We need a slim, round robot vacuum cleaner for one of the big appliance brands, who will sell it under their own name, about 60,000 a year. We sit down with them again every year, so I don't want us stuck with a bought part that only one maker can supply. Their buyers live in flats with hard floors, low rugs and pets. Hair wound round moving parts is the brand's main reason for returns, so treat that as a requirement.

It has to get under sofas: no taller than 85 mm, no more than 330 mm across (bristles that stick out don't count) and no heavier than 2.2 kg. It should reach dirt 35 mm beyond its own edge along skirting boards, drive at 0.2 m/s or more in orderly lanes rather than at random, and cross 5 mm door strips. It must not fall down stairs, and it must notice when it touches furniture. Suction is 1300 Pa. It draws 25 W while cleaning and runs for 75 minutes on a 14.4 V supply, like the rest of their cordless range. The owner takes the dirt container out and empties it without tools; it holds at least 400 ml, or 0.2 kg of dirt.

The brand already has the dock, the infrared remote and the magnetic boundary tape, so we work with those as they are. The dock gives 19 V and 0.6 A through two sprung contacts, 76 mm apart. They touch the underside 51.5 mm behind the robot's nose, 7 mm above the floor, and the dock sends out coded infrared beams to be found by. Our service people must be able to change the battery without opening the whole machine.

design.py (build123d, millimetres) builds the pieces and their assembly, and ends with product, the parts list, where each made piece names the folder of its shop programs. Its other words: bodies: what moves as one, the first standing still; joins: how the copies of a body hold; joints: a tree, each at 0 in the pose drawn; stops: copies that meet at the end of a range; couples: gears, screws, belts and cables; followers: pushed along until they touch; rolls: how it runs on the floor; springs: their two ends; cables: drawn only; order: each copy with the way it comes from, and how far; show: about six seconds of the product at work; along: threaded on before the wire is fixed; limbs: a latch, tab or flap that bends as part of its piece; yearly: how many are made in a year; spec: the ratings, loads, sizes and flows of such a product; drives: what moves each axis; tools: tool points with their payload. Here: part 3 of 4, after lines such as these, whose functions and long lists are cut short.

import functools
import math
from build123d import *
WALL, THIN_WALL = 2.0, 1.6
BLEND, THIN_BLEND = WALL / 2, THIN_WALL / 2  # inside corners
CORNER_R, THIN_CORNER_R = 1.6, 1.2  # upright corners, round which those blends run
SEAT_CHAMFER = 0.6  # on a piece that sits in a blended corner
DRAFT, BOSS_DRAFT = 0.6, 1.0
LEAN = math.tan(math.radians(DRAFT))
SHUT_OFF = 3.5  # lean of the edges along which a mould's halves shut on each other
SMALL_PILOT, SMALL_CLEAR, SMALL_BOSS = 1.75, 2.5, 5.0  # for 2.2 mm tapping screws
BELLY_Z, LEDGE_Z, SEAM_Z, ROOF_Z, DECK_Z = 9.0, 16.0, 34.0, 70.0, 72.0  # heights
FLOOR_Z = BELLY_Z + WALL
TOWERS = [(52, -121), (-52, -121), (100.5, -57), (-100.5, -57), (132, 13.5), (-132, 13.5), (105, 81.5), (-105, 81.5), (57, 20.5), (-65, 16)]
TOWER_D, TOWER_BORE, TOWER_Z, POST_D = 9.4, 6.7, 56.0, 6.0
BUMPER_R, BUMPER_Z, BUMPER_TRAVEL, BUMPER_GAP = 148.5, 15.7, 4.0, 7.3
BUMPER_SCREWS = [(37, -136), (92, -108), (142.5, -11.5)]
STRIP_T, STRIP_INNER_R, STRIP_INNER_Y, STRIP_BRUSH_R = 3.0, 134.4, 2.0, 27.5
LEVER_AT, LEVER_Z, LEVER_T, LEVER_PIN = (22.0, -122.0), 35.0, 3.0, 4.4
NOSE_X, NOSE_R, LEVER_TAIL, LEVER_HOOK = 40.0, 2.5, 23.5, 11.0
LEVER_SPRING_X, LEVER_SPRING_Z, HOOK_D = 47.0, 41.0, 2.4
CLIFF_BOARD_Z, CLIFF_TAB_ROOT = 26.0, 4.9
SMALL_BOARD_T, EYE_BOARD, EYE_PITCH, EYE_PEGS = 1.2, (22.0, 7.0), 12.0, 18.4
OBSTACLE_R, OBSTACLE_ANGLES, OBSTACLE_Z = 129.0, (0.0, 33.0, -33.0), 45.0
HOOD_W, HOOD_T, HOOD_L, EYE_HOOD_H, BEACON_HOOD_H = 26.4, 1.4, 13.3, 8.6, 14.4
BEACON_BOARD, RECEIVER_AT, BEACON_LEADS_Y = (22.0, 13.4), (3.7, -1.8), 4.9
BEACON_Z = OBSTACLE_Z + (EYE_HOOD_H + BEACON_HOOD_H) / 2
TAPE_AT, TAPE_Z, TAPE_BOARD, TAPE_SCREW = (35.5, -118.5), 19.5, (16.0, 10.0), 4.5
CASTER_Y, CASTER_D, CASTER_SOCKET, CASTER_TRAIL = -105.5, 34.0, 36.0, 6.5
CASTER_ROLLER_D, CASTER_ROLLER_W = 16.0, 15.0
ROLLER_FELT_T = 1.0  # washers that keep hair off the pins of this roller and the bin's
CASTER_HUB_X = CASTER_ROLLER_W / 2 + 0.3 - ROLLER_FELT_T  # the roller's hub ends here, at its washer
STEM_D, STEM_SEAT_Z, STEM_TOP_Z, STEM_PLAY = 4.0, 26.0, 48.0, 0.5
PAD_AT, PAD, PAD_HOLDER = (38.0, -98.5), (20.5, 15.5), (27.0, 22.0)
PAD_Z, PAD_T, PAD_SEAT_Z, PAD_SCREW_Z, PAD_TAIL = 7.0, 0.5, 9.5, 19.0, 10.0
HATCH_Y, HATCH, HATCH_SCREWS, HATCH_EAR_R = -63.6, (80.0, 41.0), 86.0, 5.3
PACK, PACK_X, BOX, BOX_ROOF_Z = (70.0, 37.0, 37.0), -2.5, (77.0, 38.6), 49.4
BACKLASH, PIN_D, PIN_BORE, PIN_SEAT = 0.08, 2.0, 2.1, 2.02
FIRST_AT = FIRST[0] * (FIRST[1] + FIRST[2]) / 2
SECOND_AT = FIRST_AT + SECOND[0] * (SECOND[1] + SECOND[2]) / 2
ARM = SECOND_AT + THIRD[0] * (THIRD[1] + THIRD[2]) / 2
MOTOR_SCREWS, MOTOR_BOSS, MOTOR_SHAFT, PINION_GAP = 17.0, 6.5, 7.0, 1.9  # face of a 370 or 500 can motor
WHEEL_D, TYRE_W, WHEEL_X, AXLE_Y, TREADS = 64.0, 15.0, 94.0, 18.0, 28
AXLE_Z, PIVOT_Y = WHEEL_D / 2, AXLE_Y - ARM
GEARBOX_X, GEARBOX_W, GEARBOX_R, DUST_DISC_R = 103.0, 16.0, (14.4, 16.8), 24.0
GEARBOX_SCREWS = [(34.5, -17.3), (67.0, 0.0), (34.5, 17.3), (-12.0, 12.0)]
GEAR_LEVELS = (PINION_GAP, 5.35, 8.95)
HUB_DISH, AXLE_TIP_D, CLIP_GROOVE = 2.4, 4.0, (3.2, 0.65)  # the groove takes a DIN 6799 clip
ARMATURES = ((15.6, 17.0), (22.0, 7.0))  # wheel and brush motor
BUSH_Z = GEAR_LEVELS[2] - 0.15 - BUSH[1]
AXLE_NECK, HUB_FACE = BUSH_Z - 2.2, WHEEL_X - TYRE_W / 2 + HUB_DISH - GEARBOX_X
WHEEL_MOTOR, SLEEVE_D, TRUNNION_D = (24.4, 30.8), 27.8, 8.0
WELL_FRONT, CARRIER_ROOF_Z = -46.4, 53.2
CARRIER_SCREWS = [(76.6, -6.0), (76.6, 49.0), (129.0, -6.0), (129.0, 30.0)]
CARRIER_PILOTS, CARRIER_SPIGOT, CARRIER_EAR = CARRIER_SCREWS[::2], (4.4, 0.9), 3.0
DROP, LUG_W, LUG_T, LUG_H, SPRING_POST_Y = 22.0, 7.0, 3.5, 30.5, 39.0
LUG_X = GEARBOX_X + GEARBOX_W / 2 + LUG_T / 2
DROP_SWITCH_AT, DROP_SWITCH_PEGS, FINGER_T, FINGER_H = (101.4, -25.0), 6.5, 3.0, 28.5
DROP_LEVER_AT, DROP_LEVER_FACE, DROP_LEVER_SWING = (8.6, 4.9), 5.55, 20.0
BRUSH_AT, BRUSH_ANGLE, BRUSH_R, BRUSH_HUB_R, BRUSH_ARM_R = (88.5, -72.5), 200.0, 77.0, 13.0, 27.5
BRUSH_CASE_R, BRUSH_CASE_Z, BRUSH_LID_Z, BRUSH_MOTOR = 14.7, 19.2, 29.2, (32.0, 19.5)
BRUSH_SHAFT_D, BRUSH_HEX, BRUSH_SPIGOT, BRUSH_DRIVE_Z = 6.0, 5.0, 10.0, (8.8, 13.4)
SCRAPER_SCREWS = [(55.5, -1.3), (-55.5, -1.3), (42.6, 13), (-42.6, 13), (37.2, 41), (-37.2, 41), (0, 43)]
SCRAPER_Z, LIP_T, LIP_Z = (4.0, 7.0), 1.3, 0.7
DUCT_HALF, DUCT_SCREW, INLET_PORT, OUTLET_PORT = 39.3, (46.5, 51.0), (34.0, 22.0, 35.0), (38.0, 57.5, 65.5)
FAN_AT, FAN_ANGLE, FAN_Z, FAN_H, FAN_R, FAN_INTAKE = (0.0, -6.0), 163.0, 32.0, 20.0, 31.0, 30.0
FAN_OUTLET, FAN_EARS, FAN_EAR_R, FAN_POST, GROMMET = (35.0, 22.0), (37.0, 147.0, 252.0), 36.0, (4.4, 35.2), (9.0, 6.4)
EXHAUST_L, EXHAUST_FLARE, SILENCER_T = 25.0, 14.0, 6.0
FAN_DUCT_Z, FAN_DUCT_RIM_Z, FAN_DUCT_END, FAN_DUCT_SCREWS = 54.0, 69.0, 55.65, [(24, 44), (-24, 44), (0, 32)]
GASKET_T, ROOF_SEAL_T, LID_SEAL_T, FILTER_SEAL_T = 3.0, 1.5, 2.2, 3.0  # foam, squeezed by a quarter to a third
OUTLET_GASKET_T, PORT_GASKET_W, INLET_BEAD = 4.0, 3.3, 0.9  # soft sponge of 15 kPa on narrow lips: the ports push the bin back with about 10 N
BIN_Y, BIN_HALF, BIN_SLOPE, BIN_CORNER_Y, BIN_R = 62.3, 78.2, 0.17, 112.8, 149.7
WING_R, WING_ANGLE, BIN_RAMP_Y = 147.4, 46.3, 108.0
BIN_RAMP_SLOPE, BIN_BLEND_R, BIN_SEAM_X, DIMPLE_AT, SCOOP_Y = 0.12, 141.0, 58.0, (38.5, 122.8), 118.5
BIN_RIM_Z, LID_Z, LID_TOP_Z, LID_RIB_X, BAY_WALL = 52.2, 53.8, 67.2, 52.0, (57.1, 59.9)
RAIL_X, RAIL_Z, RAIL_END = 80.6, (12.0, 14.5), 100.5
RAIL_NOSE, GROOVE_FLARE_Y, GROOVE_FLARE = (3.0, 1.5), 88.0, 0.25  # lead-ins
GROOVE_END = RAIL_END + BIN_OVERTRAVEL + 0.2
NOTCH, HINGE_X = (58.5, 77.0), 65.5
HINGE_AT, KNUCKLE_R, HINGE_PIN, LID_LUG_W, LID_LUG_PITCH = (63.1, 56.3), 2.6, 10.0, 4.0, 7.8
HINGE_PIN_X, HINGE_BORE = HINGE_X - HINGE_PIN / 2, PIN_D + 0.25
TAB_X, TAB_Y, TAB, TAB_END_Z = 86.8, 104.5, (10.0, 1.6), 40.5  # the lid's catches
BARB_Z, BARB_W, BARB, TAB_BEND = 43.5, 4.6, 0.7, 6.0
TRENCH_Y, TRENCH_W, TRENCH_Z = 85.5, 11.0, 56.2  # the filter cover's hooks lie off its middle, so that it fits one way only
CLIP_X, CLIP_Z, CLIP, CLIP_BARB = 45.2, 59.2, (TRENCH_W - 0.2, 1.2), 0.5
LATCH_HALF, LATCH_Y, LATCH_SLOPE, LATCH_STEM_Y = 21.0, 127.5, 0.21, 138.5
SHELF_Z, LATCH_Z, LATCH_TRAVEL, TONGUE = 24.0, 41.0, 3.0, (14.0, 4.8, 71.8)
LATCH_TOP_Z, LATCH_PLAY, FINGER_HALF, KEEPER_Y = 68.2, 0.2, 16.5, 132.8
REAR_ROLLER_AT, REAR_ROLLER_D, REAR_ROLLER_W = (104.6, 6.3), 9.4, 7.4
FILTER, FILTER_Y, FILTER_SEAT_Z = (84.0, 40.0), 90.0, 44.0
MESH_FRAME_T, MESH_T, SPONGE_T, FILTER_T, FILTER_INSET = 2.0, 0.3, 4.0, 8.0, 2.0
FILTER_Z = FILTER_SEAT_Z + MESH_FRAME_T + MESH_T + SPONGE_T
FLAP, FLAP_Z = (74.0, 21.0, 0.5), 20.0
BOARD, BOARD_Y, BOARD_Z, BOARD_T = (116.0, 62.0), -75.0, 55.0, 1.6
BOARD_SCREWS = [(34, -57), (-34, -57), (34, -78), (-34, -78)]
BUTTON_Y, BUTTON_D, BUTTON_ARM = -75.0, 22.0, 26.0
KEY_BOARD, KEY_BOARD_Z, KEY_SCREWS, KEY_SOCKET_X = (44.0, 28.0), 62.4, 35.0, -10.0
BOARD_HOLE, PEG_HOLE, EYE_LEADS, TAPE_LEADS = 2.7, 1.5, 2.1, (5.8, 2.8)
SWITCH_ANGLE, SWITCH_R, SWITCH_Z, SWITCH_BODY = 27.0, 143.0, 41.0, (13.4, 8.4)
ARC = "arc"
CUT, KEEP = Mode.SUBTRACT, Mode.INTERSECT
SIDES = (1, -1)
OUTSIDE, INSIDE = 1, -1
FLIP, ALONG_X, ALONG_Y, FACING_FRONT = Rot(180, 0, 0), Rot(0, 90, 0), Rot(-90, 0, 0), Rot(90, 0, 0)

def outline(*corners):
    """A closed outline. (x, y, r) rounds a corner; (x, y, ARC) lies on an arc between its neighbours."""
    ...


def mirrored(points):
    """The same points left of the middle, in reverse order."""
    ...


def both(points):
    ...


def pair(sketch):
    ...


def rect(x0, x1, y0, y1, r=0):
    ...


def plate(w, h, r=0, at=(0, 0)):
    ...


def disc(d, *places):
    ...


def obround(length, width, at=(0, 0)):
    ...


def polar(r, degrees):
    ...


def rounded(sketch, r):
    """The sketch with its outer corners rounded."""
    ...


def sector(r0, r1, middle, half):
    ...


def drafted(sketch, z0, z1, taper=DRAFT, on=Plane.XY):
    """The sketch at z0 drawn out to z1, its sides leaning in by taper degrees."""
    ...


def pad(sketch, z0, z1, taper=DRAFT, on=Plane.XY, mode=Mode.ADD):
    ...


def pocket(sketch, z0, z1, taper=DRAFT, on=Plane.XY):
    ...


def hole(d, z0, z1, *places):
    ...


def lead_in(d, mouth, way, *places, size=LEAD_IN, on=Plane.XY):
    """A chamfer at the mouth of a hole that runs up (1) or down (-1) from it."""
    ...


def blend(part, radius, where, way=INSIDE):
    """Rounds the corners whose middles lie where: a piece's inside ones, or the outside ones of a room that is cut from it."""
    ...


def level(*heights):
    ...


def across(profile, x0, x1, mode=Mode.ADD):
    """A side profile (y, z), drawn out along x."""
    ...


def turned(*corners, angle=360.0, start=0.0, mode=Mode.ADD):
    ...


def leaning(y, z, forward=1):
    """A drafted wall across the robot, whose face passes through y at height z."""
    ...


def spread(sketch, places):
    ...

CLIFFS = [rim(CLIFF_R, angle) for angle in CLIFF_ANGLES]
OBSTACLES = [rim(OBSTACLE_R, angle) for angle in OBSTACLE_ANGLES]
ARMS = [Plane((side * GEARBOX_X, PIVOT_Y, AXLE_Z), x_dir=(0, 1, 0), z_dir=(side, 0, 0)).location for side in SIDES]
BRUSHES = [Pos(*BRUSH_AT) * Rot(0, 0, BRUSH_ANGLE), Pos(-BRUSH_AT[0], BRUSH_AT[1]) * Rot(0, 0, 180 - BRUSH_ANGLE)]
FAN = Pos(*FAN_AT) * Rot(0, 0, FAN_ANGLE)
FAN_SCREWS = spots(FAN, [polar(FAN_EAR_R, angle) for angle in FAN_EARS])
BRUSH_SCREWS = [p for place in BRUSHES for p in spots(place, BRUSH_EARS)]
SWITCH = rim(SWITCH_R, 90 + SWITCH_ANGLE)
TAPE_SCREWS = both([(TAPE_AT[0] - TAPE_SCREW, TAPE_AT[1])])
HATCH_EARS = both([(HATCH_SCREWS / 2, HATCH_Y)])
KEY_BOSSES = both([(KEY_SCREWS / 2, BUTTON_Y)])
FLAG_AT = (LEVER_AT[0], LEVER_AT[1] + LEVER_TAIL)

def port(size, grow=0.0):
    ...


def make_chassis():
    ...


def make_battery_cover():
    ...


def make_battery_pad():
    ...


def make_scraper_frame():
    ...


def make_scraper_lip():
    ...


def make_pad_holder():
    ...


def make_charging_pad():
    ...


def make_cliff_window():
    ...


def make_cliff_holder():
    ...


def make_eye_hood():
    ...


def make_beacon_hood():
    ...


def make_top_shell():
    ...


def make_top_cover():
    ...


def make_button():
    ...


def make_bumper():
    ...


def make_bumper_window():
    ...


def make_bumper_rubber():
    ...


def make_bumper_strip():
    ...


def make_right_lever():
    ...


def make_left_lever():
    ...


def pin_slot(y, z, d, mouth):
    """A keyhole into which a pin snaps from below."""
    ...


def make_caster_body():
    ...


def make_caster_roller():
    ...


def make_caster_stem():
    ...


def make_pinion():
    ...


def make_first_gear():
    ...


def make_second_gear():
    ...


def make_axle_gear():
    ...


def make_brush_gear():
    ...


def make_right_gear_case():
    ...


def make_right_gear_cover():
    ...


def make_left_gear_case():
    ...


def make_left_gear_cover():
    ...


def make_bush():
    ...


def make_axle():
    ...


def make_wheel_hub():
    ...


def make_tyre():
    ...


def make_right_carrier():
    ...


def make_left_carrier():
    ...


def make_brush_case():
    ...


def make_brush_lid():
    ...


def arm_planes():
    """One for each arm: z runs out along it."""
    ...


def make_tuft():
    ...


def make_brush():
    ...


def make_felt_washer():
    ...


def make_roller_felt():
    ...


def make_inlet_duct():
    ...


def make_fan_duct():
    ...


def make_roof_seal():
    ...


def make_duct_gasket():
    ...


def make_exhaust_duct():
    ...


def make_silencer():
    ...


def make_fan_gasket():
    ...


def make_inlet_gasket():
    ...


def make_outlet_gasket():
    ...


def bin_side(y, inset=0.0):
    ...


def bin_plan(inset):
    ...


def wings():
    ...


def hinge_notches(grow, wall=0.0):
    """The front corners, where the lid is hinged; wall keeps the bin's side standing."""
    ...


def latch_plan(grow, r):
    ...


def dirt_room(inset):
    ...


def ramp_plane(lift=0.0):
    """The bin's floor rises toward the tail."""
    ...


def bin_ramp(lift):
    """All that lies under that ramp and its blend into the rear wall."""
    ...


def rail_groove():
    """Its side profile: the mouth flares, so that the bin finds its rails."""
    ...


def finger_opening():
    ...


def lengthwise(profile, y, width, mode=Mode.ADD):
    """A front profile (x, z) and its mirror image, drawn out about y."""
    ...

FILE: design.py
@functools.cache
def make_bin_body():
    (roller_y, roller_z), (hinge_y, hinge_z) = REAR_ROLLER_AT, HINGE_AT
    with BuildPart() as part:
        pad(bin_plan(0) + wings(), BIN_RIM_Z, BELLY_Z)
        add(bin_ramp(0), mode=CUT)
        pocket(hinge_notches(0, 2.6), BIN_RIM_Z, BELLY_Z - 1, -DRAFT)
        for side in SIDES:
            across(rail_groove(), side * (RAIL_X - 0.3), side * 100, CUT)
        pad(plate(14.4, 15.8, 1.2, (0, roller_y)), BELLY_Z + 1, 4.6, 3)
        blend(part, 0.6, lambda p: abs(p.X) < REAR_ROLLER_W)
        with BuildPart(mode=CUT) as room:  # for the dirt
            pad(rounded(dirt_room(WALL), CORNER_R), BIN_RIM_Z, FLOOR_Z)
            add(bin_ramp(WALL), mode=CUT)
            blend(room, BLEND, lambda p: p.Z < SHELF_Z, OUTSIDE)
            with BuildPart(mode=CUT):
                x = RAIL_X - 0.3 - WALL
                lengthwise(outline((x - 2, BELLY_Z), (x - 2, FLOOR_Z), (x, FLOOR_Z, BLEND), (x + (SHELF_Z - FLOOR_Z) * LEAN, SHELF_Z), (100, SHELF_Z), (100, BELLY_Z)), 0, 240)
                pad(rect(-110, 110, 70, GROOVE_END + WALL), BELLY_Z, SHELF_Z, mode=KEEP)
                across(outline((68, 5), (110, 5), (110, RAIL_Z[1] + WALL), (GROOVE_FLARE_Y, RAIL_Z[1] + WALL), (68, RAIL_Z[1] + WALL + (GROOVE_FLARE_Y - 68) * GROOVE_FLARE)), -110, 110, KEEP)
            pocket(plate(13.4, 15, 2, (0, roller_y)), BELLY_Z, roller_z + REAR_ROLLER_D / 2 + 2.4, 3)
        for side in SIDES:  # ribs that end in the hinge's knuckles
            with BuildPart():
                across(outline((BIN_Y + 0.6, BELLY_Z), (hinge_y - KNUCKLE_R - 0.05, BIN_RIM_Z), (hinge_y - KNUCKLE_R, hinge_z), (hinge_y, hinge_z + KNUCKLE_R, ARC), (hinge_y + KNUCKLE_R, hinge_z),
                               (hinge_y + KNUCKLE_R + 0.05, BIN_RIM_Z), (NOTCH[1] + 1, BIN_RIM_Z), (NOTCH[1] + 1, BELLY_Z)), side * (HINGE_X - 2), side * (HINGE_X + 2))
                rib = plate(3.2, 50, 0, (side * HINGE_X, 70))
                add(drafted(rib, BIN_RIM_Z, BELLY_Z)[0].fuse(*drafted(rib, BIN_RIM_Z, hinge_z + 3)), mode=KEEP)
            across(disc(PIN_D - 0.012, HINGE_AT), side * (HINGE_X - 2), side * (HINGE_X + 2), CUT)
            lead_in(PIN_D, side * (HINGE_X + 1.6), -side, HINGE_AT, on=Plane.YZ)
        blend(part, BLEND, lambda p: abs(p.Y - NOTCH[1]) < 0.5 and level((BELLY_Z + BIN_RIM_Z) / 2)(p))
        tip = TAB_X + BARB  # barbs for the lid's catches, each of which clicks on at about 12 N and is thumbed off with 8 N
        lengthwise(outline((TAB_X - 2.4, BARB_Z + 4.6), (tip - 1, BARB_Z + 2.6), (tip, BARB_Z + 0.85), (tip, BARB_Z + 0.42), (tip - 1, BARB_Z - 0.16), (TAB_X - 2.4, BARB_Z - 0.16)), TAB_Y, BARB_W)
        pad(sector(BIN_R - WALL, BIN_R, 90, 15) & latch_plan(-0.3, 165), BIN_RIM_Z, LID_TOP_Z - 1)  # two horns guide the latch close under its tongue
        pocket(rounded(latch_plan(0, BIN_R - WALL), THIN_CORNER_R), BIN_RIM_Z, SHELF_Z)
        pocket(rounded(latch_plan(0, BIN_R - WALL - 0.3), THIN_CORNER_R), BELLY_Z, SHELF_Z - WALL)
        blend(part, THIN_BLEND, lambda p: level(SHELF_Z, SHELF_Z - WALL)(p) and p.Y > LATCH_Y)
        add(finger_opening(), mode=CUT)
        pad(disc(10, (0, LATCH_STEM_Y)) - disc(7.8, (0, LATCH_STEM_Y)), SHELF_Z - WALL, SHELF_Z - WALL - 2.5, 0)
        hole(SMALL_BOSS + 0.3, SHELF_Z - 3, SHELF_Z, (0, LATCH_STEM_Y))
        pocket(port(INLET_PORT), -BIN_Y + 1, -BIN_Y - 4, 0, Plane.XZ)
        pad(port(INLET_PORT, 2.6) - port(INLET_PORT, 1.1), -0.3, INLET_BEAD, 10, Plane(leaning(BIN_Y, BIN_RIM_Z)))  # a bead presses into the gasket
        pocket(plate(REAR_ROLLER_W + 2 * ROLLER_FELT_T, 11, BLEND, (0, roller_y)), 4, roller_z + REAR_ROLLER_D / 2 + 0.6)
        across(pin_slot(roller_y, roller_z, 1.5, 4), -6.1, 6.1, CUT)
        pocket(rect(-7, 7, 86.5, 96, 0.5) - rect(-4, 4, 90, 97, 2), BELLY_Z, BELLY_Z + 0.4, 0)
        pocket(pair(rect(8.5, BIN_SEAM_X, BIN_RAMP_Y - 1.8, BIN_RAMP_Y - 0.2)), BELLY_Z, BELLY_Z + 0.4, 20)  # seam at the foot of the ramp
        along = math.hypot(1, BIN_RAMP_SLOPE)
        pocket(rect(-LATCH_HALF - 3.5, LATCH_HALF + 3.5, SCOOP_Y * along, (LATCH_Y + 6) * along, 2.5), -0.2, 0.5, 50, ramp_plane())  # scoop ahead of the finger pocket
        for x, y in both([DIMPLE_AT]):
            marks = spread(obround(3.6, 1.8, (4, 0)), [Pos(x, y * along) * Rot(0, 0, a) for a in (-45, -90, -135)]) + disc(2.6, (x, y * along))
            pocket(marks, -0.2, 0.6, 15, ramp_plane())
    return part.part


def filter_plan(grow):
    return plate(FILTER[0] + 2 * grow, FILTER[1] + 2 * grow, 3 + grow if grow > -2.5 else 0.5, (0, FILTER_Y))


def outlet_channel(grow):
    return rect(-OUTLET_PORT[0] - grow, OUTLET_PORT[0] + grow, BIN_Y - 2 + 3 * bool(grow), FILTER_Y)


def lid_lugs(y0, y1):
    """One on each side of each knuckle."""
    return spread(rect(-LID_LUG_W / 2, LID_LUG_W / 2, y0, y1), [Pos(side * HINGE_X + end * LID_LUG_PITCH / 2, 0) for side in SIDES for end in SIDES])


def trench(reach=95.0):
    """Over the right side of the lid: room for the filter cover's hook, which snaps under a ledge, and for the finger that lifts the cover."""
    with BuildPart() as part:
        pad(rect(TRENCH_Y - TRENCH_W / 2, TRENCH_Y + TRENCH_W / 2, TRENCH_Z, LID_TOP_Z + 1, THIN_BLEND), CLIP_X - 0.8, reach, -DRAFT, Plane.YZ)
        lengthwise(outline((CLIP_X - 1, CLIP_Z - 1), (CLIP_X, CLIP_Z), (CLIP_X, LID_TOP_Z - 0.5), (CLIP_X - 0.5, LID_TOP_Z), (CLIP_X - 1, LID_TOP_Z)), TRENCH_Y, TRENCH_W + 1, CUT)
    return part.part


def tab_window():
    return rect(TAB_Y - BARB_W / 2 - 0.4, TAB_Y + BARB_W / 2 + 0.4, BARB_Z, LID_Z - 3.5, 0.3)


@functools.cache
def make_bin_lid():
    (hinge_y, hinge_z), half, sill = HINGE_AT, OUTLET_PORT[0], OUTLET_PORT[1] - 0.5
    with BuildPart() as part:
        pad(dirt_room(0) + (wings() - latch_plan(0, 165)), LID_Z, LID_TOP_Z)
        lip = sector(WING_R + 0.2, BIN_R - 0.2, 90, WING_ANGLE - 0.1) - latch_plan(0.2, 165)
        pad(lip & rect(-bin_side(BIN_CORNER_Y), bin_side(BIN_CORNER_Y), 0, 165), LID_TOP_Z, ROOF_Z - 0.6, 0)
        blend(part, THIN_BLEND, lambda p: level(LID_TOP_Z)(p) and math.hypot(p.X, p.Y) < WING_R + 0.3)
        pad(lip, LID_TOP_Z, ROOF_Z - 0.6, 0)
        pad(filter_plan(2.3), LID_Z, FILTER_SEAT_Z - 1.8)
        with BuildPart(mode=CUT) as room:  # beside the filter's well
            pad(rounded(dirt_room(WALL) - filter_plan(2.3) - outlet_channel(2) - plate(200, TRENCH_W + 4.2, 0, (0, TRENCH_Y)), CORNER_R), LID_Z, LID_TOP_Z - 1.8)
            blend(room, BLEND, level(LID_TOP_Z - 1.8), OUTSIDE)
        with BuildPart(mode=CUT) as room:  # under its outlet
            pad(rect(-half - 4, half + 4, BIN_Y + WALL, FILTER_Y - FILTER[1] / 2 - 2.3), LID_Z, sill - 1.8)
            fillet(room.faces().sort_by(Axis.Z)[-1].edges().filter_by(Axis.X), THIN_BLEND)
        pocket(filter_plan(0.5), LID_TOP_Z, FILTER_SEAT_Z)
        blend(part, THIN_BLEND, level(FILTER_SEAT_Z))
        add([trench(), trench().mirror(Plane.YZ)], mode=CUT)
        pocket(filter_plan(-2.5), FILTER_SEAT_Z - 2, FILTER_SEAT_Z, 0)
        pocket(outlet_channel(0), LID_TOP_Z, sill)
        across(outline((BIN_Y - 1, sill - 2.6), (BIN_Y + 1.6, sill), (BIN_Y - 1, sill)), 0.3 - half, half - 0.3, CUT)  # it leaves a narrow lip for the gasket
        with BuildPart():
            lug = outline((hinge_y, LID_Z), (hinge_y - 2.4, hinge_z, ARC), (hinge_y, hinge_z + 2.5), (NOTCH[1] + 1, hinge_z + 2.5), (NOTCH[1] + 1, LID_Z))
            across(lug, -BIN_HALF, BIN_HALF)
            pad(lid_lugs(hinge_y - 4, NOTCH[1] + 2), LID_Z, LID_TOP_Z, mode=KEEP)
        for side in SIDES:  # the inner lug's bore is blind, and stops the pin
            across(disc(HINGE_BORE, HINGE_AT), side * (HINGE_PIN_X - 0.1), side * BIN_HALF, CUT)
            lead_in(HINGE_BORE, side * (HINGE_X + (LID_LUG_PITCH + LID_LUG_W) / 2), -side, HINGE_AT, on=Plane.YZ)
        with BuildPart():  # two springy tabs snap over the bin's barbs, and keep the seal squeezed
            pad(pair(rect(bin_side(TAB_Y, 1), TAB_X + TAB[1], TAB_Y - TAB[0] / 2, TAB_Y + TAB[0] / 2)), LID_Z, LID_Z + 1.8)
            pad(pair(rect(TAB_X - 0.1, TAB_X + TAB[1], TAB_Y - TAB[0] / 2, TAB_Y + TAB[0] / 2)), LID_Z, TAB_END_Z)
            lengthwise(outline((TAB_X - 0.1, TAB_END_Z + 1.2), (TAB_X + 0.6, TAB_END_Z), (TAB_X - 0.1, TAB_END_Z)), TAB_Y, TAB[0], CUT)
            across(tab_window(), -100, 100, CUT)
    return part.part


def make_lid_seal():
    with BuildPart() as part:
        pad(dirt_room(0.1) - (dirt_room(3) - latch_plan(3, 165)), LID_Z - LID_SEAL_T, LID_Z, 0)
    return part.part


def make_mesh_frame():
    w, h = FILTER[0] / 4 - 2.6, FILTER[1] / 2 - 3.6
    with BuildPart() as part:
        pad(filter_plan(0), 0, MESH_FRAME_T, 0)
        chamfer(part.faces().sort_by(Axis.Z)[0].edges(), SEAT_CHAMFER)
        pocket(spread(plate(w, h, 1), [Pos((i - 1.5) * (w + 1.6), FILTER_Y + (j - 0.5) * (h + 1.6)) for i in range(4) for j in range(2)]), 0, MESH_FRAME_T, 0)
    return part.part


def make_mesh():
    with BuildPart() as part:
        pad(filter_plan(-0.5), 0, MESH_T, 0)
    return part.part


def make_sponge():
    with BuildPart() as part:
        pad(filter_plan(0), 0, SPONGE_T, 0)
    return part.part


def make_filter():
    pleats, (w, h) = 20, (size / 2 - FILTER_INSET - 2 for size in FILTER)
    fold = [(w * (k / pleats - 1), 0.6 + (FILTER_T - 2.2) * (k % 2)) for k in range(2 * pleats + 1)]
    with BuildPart() as part:  # pleated media in a frame
        pad(filter_plan(-FILTER_INSET) - filter_plan(-FILTER_INSET - 2.5), 0, FILTER_T, 0)
        pad(rect(w - 0.5, w, FILTER_Y - 7, FILTER_Y + 7), FILTER_T, FILTER_T + 6, 0)  # pull tab
        pad(outline(*fold, *[(x, z + 1) for x, z in reversed(fold)]), -FILTER_Y - h, -FILTER_Y + h, 0, Plane.XZ)
    return part.part


def make_filter_seal():
    with BuildPart() as part:  # one round the filter, one round the cover's skirt
        pad(filter_plan(1.35) - filter_plan(-FILTER_INSET), 0, FILTER_SEAL_T, 0)
    return part.part


def hook_windows(reach=0.0):
    """Over the filter cover's barbs, outside its seal."""
    return pair(rect(CLIP_X - 1.7, CLIP_X + 0.15 + reach, TRENCH_Y - CLIP[0] / 2, TRENCH_Y + CLIP[0] / 2))


def make_filter_cover():
    stack, (w, t), x = FILTER_Z + FILTER_T, CLIP, CLIP_X + 0.15
    with BuildPart() as part:  # its skirt holds the filter down; two hooks locate it in the lid's trenches, and let go at about 17 N each
        ears = plate(2 * (x + t + 0.6), w + 6, 1, (0, TRENCH_Y))
        pad(rect(-FILTER[0] / 2 - 3.5, FILTER[0] / 2 + 3.5, BIN_Y, FILTER_Y + FILTER[1] / 2 + 3.5, 1.5) + ears, LID_TOP_Z, LID_TOP_Z + 1.8, 0)
        pocket(hook_windows(), LID_TOP_Z, LID_TOP_Z + 2, 0)
        with BuildPart():
            barb = CLIP_X - CLIP_BARB
            lengthwise(outline((x, LID_TOP_Z), (x - 0.09, CLIP_Z + 0.03), (barb, CLIP_Z - 0.53), (barb, CLIP_Z - 0.9), (x + 0.3, TRENCH_Z + 0.4), (x + t - 0.11, TRENCH_Z + 0.4), (x + t, LID_TOP_Z)), TRENCH_Y, w)
            pad(plate(120, w, 0, (0, TRENCH_Y)), LID_TOP_Z, TRENCH_Z, SHUT_OFF, mode=KEEP)
        pad(filter_plan(-FILTER_INSET), LID_TOP_Z, stack)
        pocket(filter_plan(-FILTER_INSET - 1.5), stack, LID_TOP_Z)
        blend(part, THIN_BLEND, lambda p: level(LID_TOP_Z)(p) and abs(p.X) < FILTER[0] / 2)
        pocket(rect(0.5 - OUTLET_PORT[0], OUTLET_PORT[0] - 0.5, BIN_Y, FILTER_Y - 10), stack, LID_TOP_Z - FILTER_SEAL_T)
    return part.part


def make_flap():
    w, h, t = FLAP
    with BuildPart() as part:  # thin rubber that the air stream lifts
        pad(rect(-w / 2, w / 2, 0, h, 1.5), 0, t, 0)
    return part.part


def tongue_ribs():
    w, t, _ = TONGUE
    rear = KEEPER_Y - 0.02 + (ROOF_Z - LATCH_TOP_Z) * LEAN
    return spread(rect(-0.75, 0.75, KEEPER_Y - t, rear), [Pos(k * (w / 2 - 0.7), 0) for k in (-1, 0, 1)])


def latch_recess():
    flank = [(LATCH_HALF - THIN_WALL + (y - LATCH_Y) * LATCH_SLOPE, y) for y in (120, 156)]
    with BuildPart() as part:
        pad(rect(-40, 40, LATCH_Y + 1.8, 160) - tongue_ribs(), LATCH_TOP_Z, LATCH_Z + 1)
        pad(outline(*flank, *mirrored(flank)), LATCH_TOP_Z, LATCH_Z, SHUT_OFF, mode=KEEP)
        blend(part, BLEND, lambda p: LATCH_Z + 2 < p.Z < LATCH_TOP_Z - 1, OUTSIDE)
        blend(part, THIN_BLEND, level(LATCH_Z + 1), OUTSIDE)
    return part.part


def make_latch():
    (w, t, top), skirt, stem = TONGUE, SHELF_Z + LATCH_TRAVEL, (0, LATCH_STEM_Y)
    grow, front, rear = (LATCH_TOP_Z - BIN_RIM_Z) * LEAN - LATCH_PLAY, KEEPER_Y - t, KEEPER_Y - 0.02
    with BuildPart() as part:  # it tapers as its well does, so that its play is the same from top to bottom
        pad(rounded(latch_plan(grow, BIN_R - WALL + grow), THIN_CORNER_R), LATCH_TOP_Z, skirt)
        chamfer(part.faces().sort_by(Axis.Z)[0].edges(), SEAT_CHAMFER)
        pocket(rounded(latch_plan(-2.2, BIN_R - WALL - 2.2), THIN_CORNER_R), skirt, LATCH_Z - 1)
        add(latch_recess(), mode=CUT)  # the finger presses in here
        with BuildPart():  # the tongue: three ribs with a lead-in of 27 degrees, which bear on the rear edge of the roof's slot
            pad(tongue_ribs(), LATCH_TOP_Z, top)
            across(outline((front, ROOF_Z - 0.35), (rear - 0.6, top), (rear - 0.3, top), (rear + 0.26, top - 1), (rear + 0.26, top + 1), (front, top + 1)), -w, w, CUT)
        pad(disc(SMALL_BOSS, stem), LATCH_Z, SHELF_Z - WALL)
        blend(part, THIN_BLEND, level(LATCH_Z - 1))
        pocket(disc(SMALL_PILOT + 0.1, stem), SHELF_Z - WALL, LATCH_Z - 4)
    return part.part


def make_rear_roller():
    r, w = REAR_ROLLER_D / 2, REAR_ROLLER_W / 2
    end = math.sqrt(r * r - w * w)
    with BuildPart() as part:
        turned((0.85, -w), (end, -w), (r, 0, ARC), (end, w), (0.85, w))
    return part.part


# Boards


def make_main_board():
    with BuildPart() as part:
        pad(plate(*BOARD, 3), 0, BOARD_T, 0)
        hole(BOARD_HOLE, 0, BOARD_T, *[(x, y - BOARD_Y) for x, y in BOARD_SCREWS])
    return part.part


def make_key_board():
    with BuildPart() as part:
        pad(plate(*KEY_BOARD, 2), 0, SMALL_BOARD_T, 0)
        hole(BOARD_HOLE, 0, SMALL_BOARD_T, *both([(KEY_SCREWS / 2, 0)]))
    return part.part


def make_eye_board():
    with BuildPart() as part:
        pad(obround(*EYE_BOARD), 0, SMALL_BOARD_T, 0)
        hole(PEG_HOLE, 0, SMALL_BOARD_T, *both([(EYE_PEGS / 2, 0)]))
    return part.part


def make_beacon_board():
    with BuildPart() as part:
        pad(plate(*BEACON_BOARD, 1), 0, SMALL_BOARD_T, 0)
        hole(PEG_HOLE, 0, SMALL_BOARD_T, *both([(EYE_PEGS / 2, 0)]))
    return part.part


def make_tape_board():
    with BuildPart() as part:
        pad(plate(*TAPE_BOARD, 1), 0, SMALL_BOARD_T, 0)
        hole(BOARD_HOLE, 0, SMALL_BOARD_T, (-TAPE_SCREW, 0))
    return part.part


# Springs, drawn as tubes of their fitted length: wire, outer diameter, coils, free length, fitted length

ARM_SPRING = (0.7, 6.0, 45, 40.0, SPRING_POST_Y - 2.3 - PIVOT_Y - LUG_W / 2)
LEVER_SPRING = (0.35, 4.4, 18, 13.0, LEVER_SPRING_X - LEVER_AT[0] - HOOK_D)
LATCH_SPRING = (0.6, 8.0, 6, 24.0, LATCH_Z - 1 - SHELF_Z)


def coil(wire, outer, coils, free, fitted):
    with BuildPart() as part:
        pad(disc(outer) - disc(outer - 2 * wire), 0, fitted, 0)
    return part.part


def make_arm_spring():
    return coil(*ARM_SPRING)


def make_lever_spring():
    return coil(*LEVER_SPRING)


def make_latch_spring():
    return coil(*LATCH_SPRING)


# Bought parts


def make_screw(d, length, head, high, point=0.8, flange=0.0):
    """Pan head with a cross recess; the shank points down from the face that bears."""
    tip = [(0.1 * d, -length), (d / 2, point * d - length)] if point else [(0.38 * d, -length), (d / 2, 0.12 * d - length)]
    brim = [(flange / 2, 0), (flange / 2, 0.6), (head / 2, 0.6)] if flange else [(head / 2, 0)]
    with BuildPart() as part:
        turned((0, -length), *tip, (d / 2, 0), *brim, (head / 2, 0.55 * high), (0.33 * head, high), (0, high))
        pocket(plate(0.55 * head, 0.14 * head) + plate(0.14 * head, 0.55 * head), 0.4 * high, high, 0)
    return part.part


def make_pin(d, length):
    with BuildPart() as part:
        turned((0, 0), (0.4 * d, 0), (d / 2, 0.1 * d), (d / 2, length - 0.1 * d), (0.4 * d, length), (0, length))
    return part.part


def make_clip():
    with BuildPart() as part:  # DIN 6799 3.2
        pad(disc(7) - disc(CLIP_GROOVE[0]) - rect(0, 4, -1.35, 1.35), 0, 0.6, 0)
    return part.part

def can(d, length, armature):
    """A can motor's stator with its magnets and bearings; its face lies on z = 0."""
    r = armature[0] / 2 + 0.4
    turned((1.05, 1.5), (MOTOR_BOSS / 2, 1.5), (MOTOR_BOSS / 2, 0), (d / 2, 0, 0.8), (d / 2, -length, 0.5), (1.05, -length), (1.05, 2 - length), (r, 2 - length), (r, -4.5), (1.05, -4.5))


def shaft(armature, tail):
    """Its rotor: shaft, wound armature and commutator."""
    d, length = armature
    turned((0, MOTOR_SHAFT), (0.8, MOTOR_SHAFT), (1, MOTOR_SHAFT - 0.3), (1, -5.2), (d / 2, -5.2), (d / 2, -5.2 - length),
           (2.5, -5.2 - length), (2.5, -9.6 - length), (1, -9.6 - length), (1, tail), (0, tail))


def make_wheel_motor():
    d, length = WHEEL_MOTOR
    with BuildPart() as part:  # 370 can, with a Hall board and its socket on the tail
        can(d, length, ARMATURES[0])
        pad(disc(d - 1) - disc(6), -length, -length - 1.6, 0)
        pad(plate(10, 3.6, 0, (0, 8.6)), -length - 1.6, -length - 7, 0)
        pad(plate(1.6, 4, 0, (8.4, 0)) + plate(1.6, 4, 0, (-8.4, 0)), -length - 1.6, -length - 5, 0)
        hole(3, 0, -4, (0, MOTOR_SCREWS / 2), (0, -MOTOR_SCREWS / 2))
    return part.part


def make_wheel_rotor():
    tail = -WHEEL_MOTOR[1] - 2.2
    with BuildPart() as part:  # shaft and encoder magnet
        shaft(ARMATURES[0], tail)
        pad(disc(12), tail, tail - 3, 0)
    return part.part


def make_brush_motor():
    d, length = BRUSH_MOTOR
    with BuildPart() as part:  # flat 500 can
        can(d, length, ARMATURES[1])
        pad(plate(2, 0.6, 0, (-11, 5)) + plate(2, 0.6, 0, (-11, -5)), -length, -length - 2.5, 0)
        hole(2.5, 0, -3.5, (0, MOTOR_SCREWS / 2), (0, -MOTOR_SCREWS / 2))
    return part.part


def make_brush_rotor():
    with BuildPart() as part:
        shaft(ARMATURES[1], 0.3 - BRUSH_MOTOR[1])
    return part.part


def volute(inset, mouth):
    r, (_, w) = FAN_R - inset, FAN_OUTLET
    return disc(2 * r) + rect(0, mouth, -r, w - FAN_R - inset)


def make_blower():
    mouth, ears = FAN_OUTLET[0], [polar(FAN_EAR_R, a) for a in FAN_EARS]
    with BuildPart() as part:  # brushless radial blower
        pad(volute(0, mouth), 0, FAN_H, 0)
        pad(spread(obround(15, 10, (FAN_EAR_R - 2.5, 0)), [Rot(0, 0, a) for a in FAN_EARS]), 0, 2, 0)
        pocket(volute(1.5, mouth + 1), 1.5, FAN_H - 2, 0)
        pad(disc(28), 0, -11, 0)
        hole(FAN_INTAKE, 2, FAN_H)
        hole(3.1, -9, 2)
        hole(GROMMET[1], 0, 2, *ears)
    return part.part


def make_impeller():
    vane = outline((13, -0.4), (19, -3.4, ARC), (22.5, -9), (23.3, -8.6), (19.5, -2.7, ARC), (13.3, 0.4))
    with BuildPart() as part:
        turned((0, -8.5), (1.5, -8.5), (1.5, 2.2), (25.5, 2.2), (25.5, 3.4), (8, 3.4), (3, 9), (0, 9))
        pad(spread(vane, [Rot(0, 0, 40 * k) for k in range(9)]), 3.4, FAN_H - 3.8, 0)
        pad(disc(51) - disc(FAN_INTAKE), FAN_H - 3.8, FAN_H - 2.6, 0)
    return part.part


def make_grommet():
    bore, lip, waist = (d / 2 for d in (FAN_POST[0], *GROMMET))
    with BuildPart() as part:
        turned((bore, -1.5), (lip, -1.5), (lip, 0), (waist, 0), (waist, 2), (lip, 2), (lip, 3.5), (bore, 3.5))
    return part.part


def make_battery():
    length, w, h = PACK
    with BuildPart() as part:
        across(plate(w, h, 9, (0, h / 2)), -length / 2, length / 2)
    return part.part


def make_optical_switch():
    with BuildPart() as part:  # ITR9608, hanging from z = 0
        across(rect(-6.85, 6.85, -10.8, 0) - rect(-2.6, 2.6, -11, -2.9), -3.15, 3.15)
    return part.part


def make_drop_switch():
    with BuildPart() as part:  # 12.8 x 5.8 microswitch on its side
        pad(rect(-3.15, 9.65, -1.5, 5), 0, 5.8, 0)
        pad(spread(plate(0.6, 3.5), [Pos(DROP_SWITCH_PEGS / 2 + 5.08 * k, -3.2) for k in (-1, 0, 1)]), 2.4, 3.4, 0)
        pad(disc(2, DROP_LEVER_AT), 0, 5.8, 0)
        hole(2, 0, 5.8, (0, 0), (DROP_SWITCH_PEGS, 0))
        pocket(plate(2.4, 2.2, 0, DROP_LEVER_AT), 1.3, 4.5, 0)
        hole(0.9, 0, 5.8, DROP_LEVER_AT)
    return part.part


def make_drop_lever():
    x, y = DROP_LEVER_AT
    blade = rect(-12.8, 0, DROP_LEVER_FACE - y - 0.3, DROP_LEVER_FACE - y) + disc(1.2)
    with BuildPart() as part:  # it stands free through half of the drop, and trips in the last 4 mm of the wheel's 18
        pad(blade.moved(Pos(x, y) * Rot(0, 0, -DROP_LEVER_SWING)), 1.4, 4.4, 0)
        pad(disc(0.8, DROP_LEVER_AT), 0.2, 5.6, 0)
    return part.part


def make_main_switch():
    w, h = SWITCH_BODY
    with BuildPart() as part:  # KCD11 rocker: z out of its panel
        pad(plate(w + 1.8, h + 2, 0.8), 0, 1.4, 0)
        pad(plate(w, h), 0, -11, 0)
        pad(plate(w + 1.4, 4), -1.8, -4, 0)
        pad(pair(plate(0.6, 3.6, 0, (2.6, 0))), -11, -16, 0)
        pocket(plate(w - 2.4, h - 2), -3, 1.4, 0)
        pocket(disc(1.3), -h / 2 + 0.4, h / 2 - 0.4, 0, Plane.XZ)
    return part.part


def make_rocker():
    h = SWITCH_BODY[1]
    with BuildPart() as part:
        pad(outline((-4.6, -1), (4.6, -1), (4.6, 1.4), (0, 2.2), (-4.6, 3.6)), 1.2 - h / 2, h / 2 - 1.2, 0, Plane.XZ)
        pad(disc(1.2), 0.5 - h / 2, h / 2 - 0.5, 0, Plane.XZ)
    return part.part


# Assembly

MOTOR_Z = BRUSH_LID_Z + WALL
HOOK_Y = LEVER_AT[1] + LEVER_HOOK
SPRING_Z = AXLE_Z + LUG_H
CARRIER_TOP = CARRIER_ROOF_Z + THIN_WALL


def at_height(places, z, turn=Location()):
    return [Pos(x, y, z) * turn for x, y in places]


FLAP_PLACE = leaning(BIN_Y + WALL, BIN_RIM_Z) * Pos(0, FLAP_Z, -FLAP[2])

if __name__ == "__main__":
    small, long_small = make_screw(2.2, 6.5, 4.2, 1.8), make_screw(2.2, 9.5, 4.2, 1.8)
    large, flanged = make_screw(2.9, 9.5, 5.5, 2.4), make_screw(2.2, 9.5, 4.2, 1.8, flange=7)
    m3, m25 = make_screw(3, 5, 5.6, 2.4, 0), make_screw(2.5, 5, 5, 2.1, 0)
    pinion, first_gear, second_gear, axle_gear, brush_gear = make_pinion(), make_first_gear(), make_second_gear(), make_axle_gear(), make_brush_gear()
    tyre, tuft, eye_board = make_tyre(), make_tuft(), make_eye_board()
    wheel_motors = [ARMS[0], ARMS[1] * Rot(0, 0, 180)]
    brush_motors = [place * Pos(SECOND_AT, 0, MOTOR_Z) * FLIP for place in BRUSHES]
    drop_switches = [Pos(*DROP_SWITCH_AT, CARRIER_TOP) * Rot(0, 0, 180), Pos(-DROP_SWITCH_AT[0], DROP_SWITCH_AT[1], CARRIER_TOP + 5.8) * FLIP]
    eye_hoods = [place * Pos(0, HOOD_T / 2, OBSTACLE_Z) * FACING_FRONT for place in OBSTACLES]
    beacon_hood = OBSTACLES[0] * Pos(0, HOOD_T / 2, BEACON_Z) * FACING_FRONT
    main_switch = SWITCH * Pos(0, -0.1, SWITCH_Z) * FACING_FRONT
    outlet = FAN * Plane((FAN_OUTLET[0], FAN_OUTLET[1] / 2 - FAN_R, FAN_Z + FAN_H / 2), x_dir=(0, 1, 0), z_dir=(1, 0, 0)).location
    bay_wall = leaning(BAY_WALL[1], BELLY_Z)
    mesh_z = FILTER_SEAT_Z + MESH_FRAME_T

    def copies(places, piece):
        return [place * piece for place in places]

    assembly = Compound(children=[
        Location() * make_chassis(),  # Chassis-1
        Location() * make_top_shell(),  # Top shell-1
        Location() * make_top_cover(),  # Top cover-1
        *copies(at_height(TOWERS, TOWER_Z - WALL, FLIP), large),  # Shell screw
        Pos(0, BUTTON_Y) * make_button(),  # Button-1
        Pos(0, BUTTON_Y, KEY_BOARD_Z) * make_key_board(),  # Key board-1
        *copies(at_height(KEY_BOSSES, KEY_BOARD_Z, FLIP), small),  # Key board screw
        Pos(0, BOARD_Y, BOARD_Z) * make_main_board(),  # Main board-1
        *copies(at_height(BOARD_SCREWS, BOARD_Z + BOARD_T), small),  # Board screw
        *copies(at_height(both([FLAG_AT]), BOARD_Z), make_optical_switch()),  # Optical switch
        main_switch * make_main_switch(),  # Main switch-1
        main_switch * make_rocker(),  # Rocker-1
        Pos(PACK_X, HATCH_Y, FLOOR_Z) * make_battery(),  # Battery-1
        Pos(PACK_X, HATCH_Y, BOX_ROOF_Z - 2) * make_battery_pad(),  # Battery pad-1
        Location() * make_battery_cover(),  # Battery cover-1
        *copies(at_height(HATCH_EARS, FLOOR_Z, FLIP), small),  # Cover screw
        *copies(at_height(both([PAD_AT]), 0), make_pad_holder()),  # Pad holder
        *copies(at_height(both([PAD_AT]), PAD_Z), make_charging_pad()),  # Charging pad
        *copies(at_height(both([PAD_AT]), PAD_SCREW_Z), flanged),  # Pad screw
        *copies(CLIFFS, make_cliff_window()),  # Cliff window
        *copies(CLIFFS, make_cliff_holder()),  # Cliff holder
        *copies([place * Pos(0, 0, CLIFF_BOARD_Z + SMALL_BOARD_T) * FLIP for place in CLIFFS], eye_board),  # Eye board
        *copies([hood * Pos(0, 0, -SMALL_BOARD_T) for hood in eye_hoods], eye_board),  # Eye board
        *copies(eye_hoods, make_eye_hood()),  # Eye hood
        beacon_hood * make_beacon_hood(),  # Beacon hood-1
        beacon_hood * Pos(0, 0, -SMALL_BOARD_T) * make_beacon_board(),  # Beacon board-1
        *copies([Pos(side * TAPE_AT[0], TAPE_AT[1], TAPE_Z) * Rot(0, 0, 90 - 90 * side) for side in SIDES], make_tape_board()),  # Tape board
        *copies(at_height(TAPE_SCREWS, TAPE_Z + SMALL_BOARD_T), small),  # Tape screw
        Location() * make_scraper_frame(),  # Scraper frame-1
        Location() * make_scraper_lip(),  # Scraper lip-1
        *copies(at_height(SCRAPER_SCREWS, SCRAPER_Z[0] + 1.8, FLIP), small),  # Scraper screw

        Location() * make_bumper(),  # Bumper-1
        Location() * make_bumper_window(),  # Bumper window-1
        Location() * make_bumper_rubber(),  # Bumper rubber-1
        Location() * make_bumper_strip(),  # Bumper strip-1
        *copies(at_height(both(BUMPER_SCREWS), BUMPER_Z - STRIP_T + 1.8, FLIP), small),  # Bumper screw
        Pos(*LEVER_AT, LEVER_Z) * make_right_lever(),  # Right lever-1
        Pos(-LEVER_AT[0], LEVER_AT[1], LEVER_Z) * make_left_lever(),  # Left lever-1
        *copies(at_height(both([LEVER_AT]), LEVER_Z + LEVER_T + 0.2), flanged),  # Lever screw
        *copies([Pos(side * (LEVER_AT[0] + HOOK_D / 2), HOOK_Y, LEVER_SPRING_Z) * Rot(0, side * 90, 0) for side in SIDES], make_lever_spring()),  # Lever spring

        Pos(0, CASTER_Y) * make_caster_body(),  # Caster body-1
        Pos(0, CASTER_Y) * make_caster_stem(),  # Caster stem-1
        Pos(0, CASTER_Y, STEM_TOP_Z + STEM_PLAY + 0.02) * make_clip(),  # Caster clip-1
        Pos(0, CASTER_Y + CASTER_TRAIL, CASTER_ROLLER_D / 2) * ALONG_X * make_caster_roller(),  # Caster roller-1
        Pos(-11, CASTER_Y + CASTER_TRAIL, CASTER_ROLLER_D / 2) * ALONG_X * make_pin(PIN_D, 22),  # Caster pin-1
        *copies([Pos(x, y, z) * ALONG_X for end, y, z in ((CASTER_HUB_X, CASTER_Y + CASTER_TRAIL, CASTER_ROLLER_D / 2), (REAR_ROLLER_W / 2, *REAR_ROLLER_AT))
                 for x in (end, -end - ROLLER_FELT_T)], make_roller_felt()),  # Roller felt

        ARMS[0] * make_right_gear_case(),  # Right gear case-1
        ARMS[1] * make_left_gear_case(),  # Left gear case-1
        ARMS[0] * make_right_gear_cover(),  # Right gear cover-1
        ARMS[1] * make_left_gear_cover(),  # Left gear cover-1
        *copies([arm * Pos(u, side * v, GEARBOX_W / 2 + 4) for arm, side in zip(ARMS, SIDES) for u, v in GEARBOX_SCREWS], long_small),  # Gearbox screw
        *copies(wheel_motors, make_wheel_motor()),  # Wheel motor
        *copies(wheel_motors, make_wheel_rotor()),  # Wheel rotor
        *copies([arm * Pos(0, end * MOTOR_SCREWS / 2, THIN_WALL) for arm in ARMS for end in SIDES], m3),  # Wheel motor screw
        *copies([motor * Pos(0, 0, PINION_GAP) for motor in wheel_motors + brush_motors], pinion),  # Pinion
        *copies([arm * Pos(FIRST_AT, 0, GEAR_LEVELS[0]) for arm in ARMS] + [motor * Pos(-FIRST_AT, 0, PINION_GAP + 0.4) for motor in brush_motors], first_gear),  # First gear
        *copies([arm * Pos(SECOND_AT, 0, GEAR_LEVELS[1]) for arm in ARMS], second_gear),  # Second gear
        *copies([arm * Pos(ARM, 0, GEAR_LEVELS[2]) for arm in ARMS], axle_gear),  # Axle gear
        *copies([arm * place for arm in ARMS for place in (Pos(FIRST_AT, 0, 0), Pos(SECOND_AT, 0, 1))], make_pin(PIN_D, 14)),  # Gear pin
        *copies([arm * Pos(ARM, 0, BUSH_Z) for arm in ARMS], make_bush()),  # Bush
        *copies([arm * Pos(ARM, 0) for arm in ARMS], make_axle()),  # Axle
        *copies([arm * Pos(ARM, 0, WHEEL_X - GEARBOX_X) for arm in ARMS], make_wheel_hub()),  # Wheel hub
        *copies([arm * Pos(ARM, 0, HUB_FACE - 0.67) for arm in ARMS], make_clip()),  # Wheel clip
        *copies([Pos((side - 1) * WHEEL_X, 0) * ARMS[0] * Pos(ARM, 0, WHEEL_X - GEARBOX_X) for side in SIDES], tyre),  # Tyre
        Location() * make_right_carrier(),  # Right carrier-1
        Location() * make_left_carrier(),  # Left carrier-1
        *copies(at_height(both(CARRIER_SCREWS), AXLE_Z + CARRIER_EAR), large),  # Carrier screw
        *copies(at_height(both([(LUG_X, PIVOT_Y + LUG_W / 2)]), SPRING_Z, ALONG_Y), make_arm_spring()),  # Arm spring
        *copies(at_height(both([(LUG_X, SPRING_POST_Y)]), SPRING_Z + 3.2), flanged),  # Spring screw
        *copies(drop_switches, make_drop_switch()),  # Drop switch
        *copies(drop_switches, make_drop_lever()),  # Drop lever

        *copies(BRUSHES, make_brush_case()),  # Brush case
        *copies(BRUSHES, make_brush_lid()),  # Brush lid
        *copies(BRUSHES, brush_gear),  # Brush gear
        *copies([place * Pos(SECOND_AT - FIRST_AT, 0, BRUSH_CASE_Z + 1.1) for place in BRUSHES], make_pin(PIN_D, 10)),  # Brush pin
        *copies(brush_motors, make_brush_motor()),  # Brush motor
        *copies(brush_motors, make_brush_rotor()),  # Brush rotor
        *copies([motor * Pos(0, end * MOTOR_SCREWS / 2, WALL) for motor in brush_motors for end in SIDES], m25),  # Brush motor screw
        *copies(at_height(BRUSH_SCREWS, MOTOR_Z), long_small),  # Brush drive screw
        *copies(at_height(both([BRUSH_AT]), BRUSH_DRIVE_Z[1]), make_felt_washer()),  # Felt washer
        *copies(BRUSHES, make_brush()),  # Brush
        *copies([place * plane.location for place in BRUSHES for plane in arm_planes()], tuft),  # Tuft
        *copies(at_height(both([BRUSH_AT]), BRUSH_DRIVE_Z[0] - 1.3, FLIP), small),  # Brush screw

        Location() * make_inlet_duct(),  # Inlet duct-1
        *copies(at_height(both([DUCT_SCREW]), FLOOR_Z + 6.6), small),  # Inlet screw
        FAN * Pos(0, 0, FAN_Z) * make_blower(),  # Blower-1
        FAN * Pos(0, 0, FAN_Z) * make_impeller(),  # Impeller-1
        *copies(at_height(FAN_SCREWS, FAN_Z), make_grommet()),  # Grommet
        *copies(at_height(FAN_SCREWS, FAN_POST[1]), flanged),  # Blower screw
        outlet * make_exhaust_duct(),  # Exhaust duct-1
        outlet * Pos(0, 0, EXHAUST_L - SILENCER_T) * make_silencer(),  # Silencer-1
        Location() * make_fan_duct(),  # Fan duct-1
        *copies(at_height(FAN_DUCT_SCREWS, FAN_DUCT_Z, FLIP), long_small),  # Fan duct screw
        Pos(*FAN_AT, FAN_DUCT_Z - GASKET_T) * make_fan_gasket(),  # Fan gasket-1
        Pos(0, 0, ROOF_Z - ROOF_SEAL_T) * make_roof_seal(),  # Roof seal-1
        leaning(BAY_WALL[0], BELLY_Z, -1) * make_duct_gasket(),  # Duct gasket-1
        bay_wall * Pos(0, 0, -GASKET_T) * make_inlet_gasket(),  # Inlet gasket-1
        bay_wall * Pos(0, 0, -OUTLET_GASKET_T) * make_outlet_gasket(),  # Outlet gasket-1

        Location() * make_bin_body(),  # Bin body-1
        Location() * make_bin_lid(),  # Bin lid-1
        Location() * make_lid_seal(),  # Lid seal-1
        *copies([Pos(side * HINGE_PIN_X, *HINGE_AT) * Rot(0, side * 90, 0) for side in SIDES], make_pin(PIN_D, HINGE_PIN)),  # Hinge pin
        FLAP_PLACE * make_flap(),  # Flap-1
        Pos(0, 0, FILTER_SEAT_Z) * make_mesh_frame(),  # Mesh frame-1
        Pos(0, 0, mesh_z) * make_mesh(),  # Mesh-1
        Pos(0, 0, mesh_z + MESH_T) * make_sponge(),  # Sponge-1
        Pos(0, 0, FILTER_Z) * make_filter(),  # Filter-1
        *copies([Pos(0, 0, z) for z in (FILTER_Z + 3, LID_TOP_Z - FILTER_SEAL_T)], make_filter_seal()),  # Filter seal
        Location() * make_filter_cover(),  # Filter cover-1
        Location() * make_latch(),  # Latch-1
        Pos(0, LATCH_STEM_Y, SHELF_Z) * make_latch_spring(),  # Latch spring-1
        Pos(0, LATCH_STEM_Y, SHELF_Z - WALL) * FLIP * flanged,  # Latch screw-1
        Pos(0, *REAR_ROLLER_AT) * ALONG_X * make_rear_roller(),  # Rear roller-1
        Pos(-6, *REAR_ROLLER_AT) * ALONG_X * make_pin(1.5, 12),  # Rear pin-1
    ])


# Product

UP, DOWN, FRONT, REAR, X, Y, Z = [0, 0, 1], [0, 0, -1], [0, -1, 0], [0, 1, 0], [1, 0, 0], [0, 1, 0], [0, 0, 1]
HANDS = [(1, 1, "right", "Right"), (2, -1, "left", "Left")]
WHITE, BLACK, ANTHRACITE, SMOKED, NATURAL = "#e6e6e6 plastic", "#1c1c1c plastic", "#35373a plastic", "#3c3c3e plastic", "#f2efe4 plastic"


def made(name, material, finish, **more):
    return {name: {"folder": name.lower().replace(" ", "_"), "material": material, "finish": finish, **more}}


def bought(what, *names, **more):
    return {name: {"bought": what, **more} for name in names}


def face_threads(d, pitch, depth):
    return [{"male": False, "d": d, "pitch": pitch, "from": [0, end * MOTOR_SCREWS / 2, 0], "to": [0, end * MOTOR_SCREWS / 2, -depth]} for end in SIDES]


def numbered(name, first, last):
    return [f"{name}-{k}" for k in range(first, last + 1)]


def share(name, each, n):
    """The copies of the right (1) or the left (2) module."""
    return numbered(name, each * (n - 1) + 1, each * n)


def put(names, way=None, travel=30, **more):
    return {"put": [names] if isinstance(names, str) else names, **({"from": list(way), "travel": travel} if way else {}), **more}


def group(name, *steps):
    return {"group": name, "steps": list(steps)}


def point(place, *local):
    return [round(v, 3) for v in (place * Pos(*local)).position]


def hinge(name, on, moves, at, axis, **more):
    return {"name": name, "type": "hinge", "on": on, "moves": moves, "at": list(at), "axis": axis, **more}


def slide(name, on, at, axis, travel, **more):
    return {"name": name, "type": "slide", "on": on, "moves": name, "at": list(at), "axis": axis, "range": [0, travel], **more}


def mesh(follows, drive, stage, pinion_copy, wheel_copy):
    return {"follows": follows, "drive": drive, "ratio": -stage[2] / stage[1], "between": [pinion_copy, wheel_copy]}


WHEEL_MOTOR_NAME = "DC motor RS-370 14.4 V 0.25 A 5200 rpm 2.5 mNm, knurled shaft, with Hall encoder"
BRUSH_MOTOR_NAME = "DC motor RF-500TB 14.4 V 0.12 A 4500 rpm 1.7 mNm, knurled shaft"
BLOWER_NAME = "brushless DC motor with radial blower fan 14.4 V 15 W 15000 rpm 1300 Pa, PWM and tacho"
DROP_SWITCH_NAME = "microswitch D2F-01L 30 V 0.1 A, hinge lever"
MAIN_SWITCH_NAME = "rocker switch KCD11 30 V 3 A"

pieces = {
    **made("Chassis", "ABS", WHITE), **made("Top shell", "ABS", ANTHRACITE), **made("Top cover", "ABS", BLACK), **made("Button", "PC", "clear"),
    **made("Battery cover", "ABS", WHITE), **made("Battery pad", "foam", "black foam"),
    **made("Pad holder", "ABS", WHITE), **made("Charging pad", "brass C260", "nickel"),
    **made("Cliff window", "PC", "#5a5a5c plastic"), **made("Cliff holder", "ABS", BLACK), **made("Eye hood", "ABS", BLACK), **made("Beacon hood", "ABS", BLACK),
    **made("Scraper frame", "ABS", "#262626 plastic"), **made("Scraper lip", "TPE", "black rubber"),
    **made("Bumper", "ABS", WHITE), **made("Bumper window", "PC", BLACK), **made("Bumper rubber", "rubber EPDM", "#77787a rubber"), **made("Bumper strip", "ABS", WHITE),
    **made("Right lever", "acetal (POM)", BLACK), **made("Left lever", "acetal (POM)", BLACK), **made("Lever spring", "stainless steel 304", "stainless steel"),
    **made("Caster body", "acetal (POM)", BLACK), **made("Caster roller", "PA6", BLACK), **made("Caster stem", "cold-heading steel C10C", "zinc steel"),
    **made("Right gear case", "ABS", "#d2d2d2 plastic"), **made("Left gear case", "ABS", "#d2d2d2 plastic"),
    **made("Right gear cover", "ABS", "#d2d2d2 plastic"), **made("Left gear cover", "ABS", "#d2d2d2 plastic"),
    **made("Pinion", "acetal (POM)", NATURAL), **made("First gear", "PA6", NATURAL), **made("Second gear", "acetal (POM)", NATURAL),
    **made("Axle gear", "PA6", NATURAL), **made("Brush gear", "acetal (POM)", NATURAL),
    **made("Bush", "sintered bronze", "bronze"), **made("Axle", "cold-heading steel C10C", "zinc steel"),
    **made("Wheel hub", "ABS", "#8a8a8a plastic"), **made("Tyre", "TPU", "black rubber"),
    **made("Right carrier", "ABS", BLACK), **made("Left carrier", "ABS", BLACK), **made("Arm spring", "stainless steel 304", "stainless steel"),
    **made("Brush case", "PA6", BLACK), **made("Brush lid", "PA6", BLACK), **made("Brush", "PP", WHITE), **made("Felt washer", "felt", "grey felt"), **made("Roller felt", "felt", "grey felt"),
    **made("Inlet duct", "ABS", BLACK), **made("Fan duct", "ABS", BLACK), **made("Exhaust duct", "ABS", BLACK), **made("Silencer", "foam", "grey foam"),
    **made("Fan gasket", "foam", "black foam"), **made("Inlet gasket", "foam", "black foam"), **made("Outlet gasket", "foam", "black foam"),
    **made("Roof seal", "foam", "black foam"), **made("Duct gasket", "foam", "black foam"), **made("Filter seal", "foam", "black foam"),
    **made("Bin body", "PC", SMOKED), **made("Bin lid", "PC", SMOKED), **made("Lid seal", "foam", "grey foam"), **made("Flap", "rubber EPDM", "grey rubber"),
    **made("Mesh frame", "ABS", BLACK), **made("Mesh", "fabric", "white fabric"), **made("Sponge", "foam", "grey foam"), **made("Filter cover", "PC", SMOKED),
    **made("Latch", "ABS", ANTHRACITE), **made("Latch spring", "stainless steel 304", "stainless steel"), **made("Rear roller", "acetal (POM)", BLACK),
    **made("Main board", "FR4", "green"), **made("Key board", "FR4", "green"), **made("Eye board", "FR4", "green"), **made("Tape board", "FR4", "green"), **made("Beacon board", "FR4", "green"),
    **bought("TAPPING 2.9x9.5", "Shell screw", "Carrier screw", finish="blackened steel"),
    **bought("TAPPING 2.2x6.5", "Key board screw", "Board screw", "Tape screw", "Inlet screw", "Scraper screw"),
    **bought("TAPPING 2.2x6.5", "Cover screw", "Bumper screw", "Brush screw", finish="blackened steel"),
    **bought("TAPPING 2.2x9.5", "Gearbox screw", "Brush drive screw", "Fan duct screw"),
    **bought("flange-head tapping screw 2.2 x 9.5", "Pad screw", "Lever screw", "Spring screw", "Blower screw", "Latch screw", material="steel", finish="blackened steel", grams=0.5,
             threads=[{"male": True, "d": 2.2, "pitch": -1.0, "from": [0, 0, 0], "to": [0, 0, -9.5]}]),
    **bought("ISO7045 M3x5", "Wheel motor screw"), **bought("ISO7045 M2.5x5", "Brush motor screw"),  # with a locking patch
    **bought("DIN6799 3.2", "Caster clip", "Wheel clip"),
    **bought("ISO2338 2x22", "Caster pin"), **bought("ISO2338 2x14", "Gear pin"), **bought("ISO2338 2x10", "Brush pin"), **bought("ISO2338 1.5x12", "Rear pin"),
    **bought("solid hinge pin 2 x 10, centre-knurled (ISO 8742)", "Hinge pin", material="stainless steel", finish="stainless steel", grams=0.25),
    **bought(WHEEL_MOTOR_NAME, "Wheel motor", material="steel", finish="zinc steel", grams=40, threads=face_threads(3, 0.5, 4)),
    **bought(WHEEL_MOTOR_NAME, "Wheel rotor", material="steel", finish="steel", grams=20),
    **bought(BRUSH_MOTOR_NAME, "Brush motor", material="steel", finish="zinc steel", grams=32, threads=face_threads(2.5, 0.45, 3.5)),
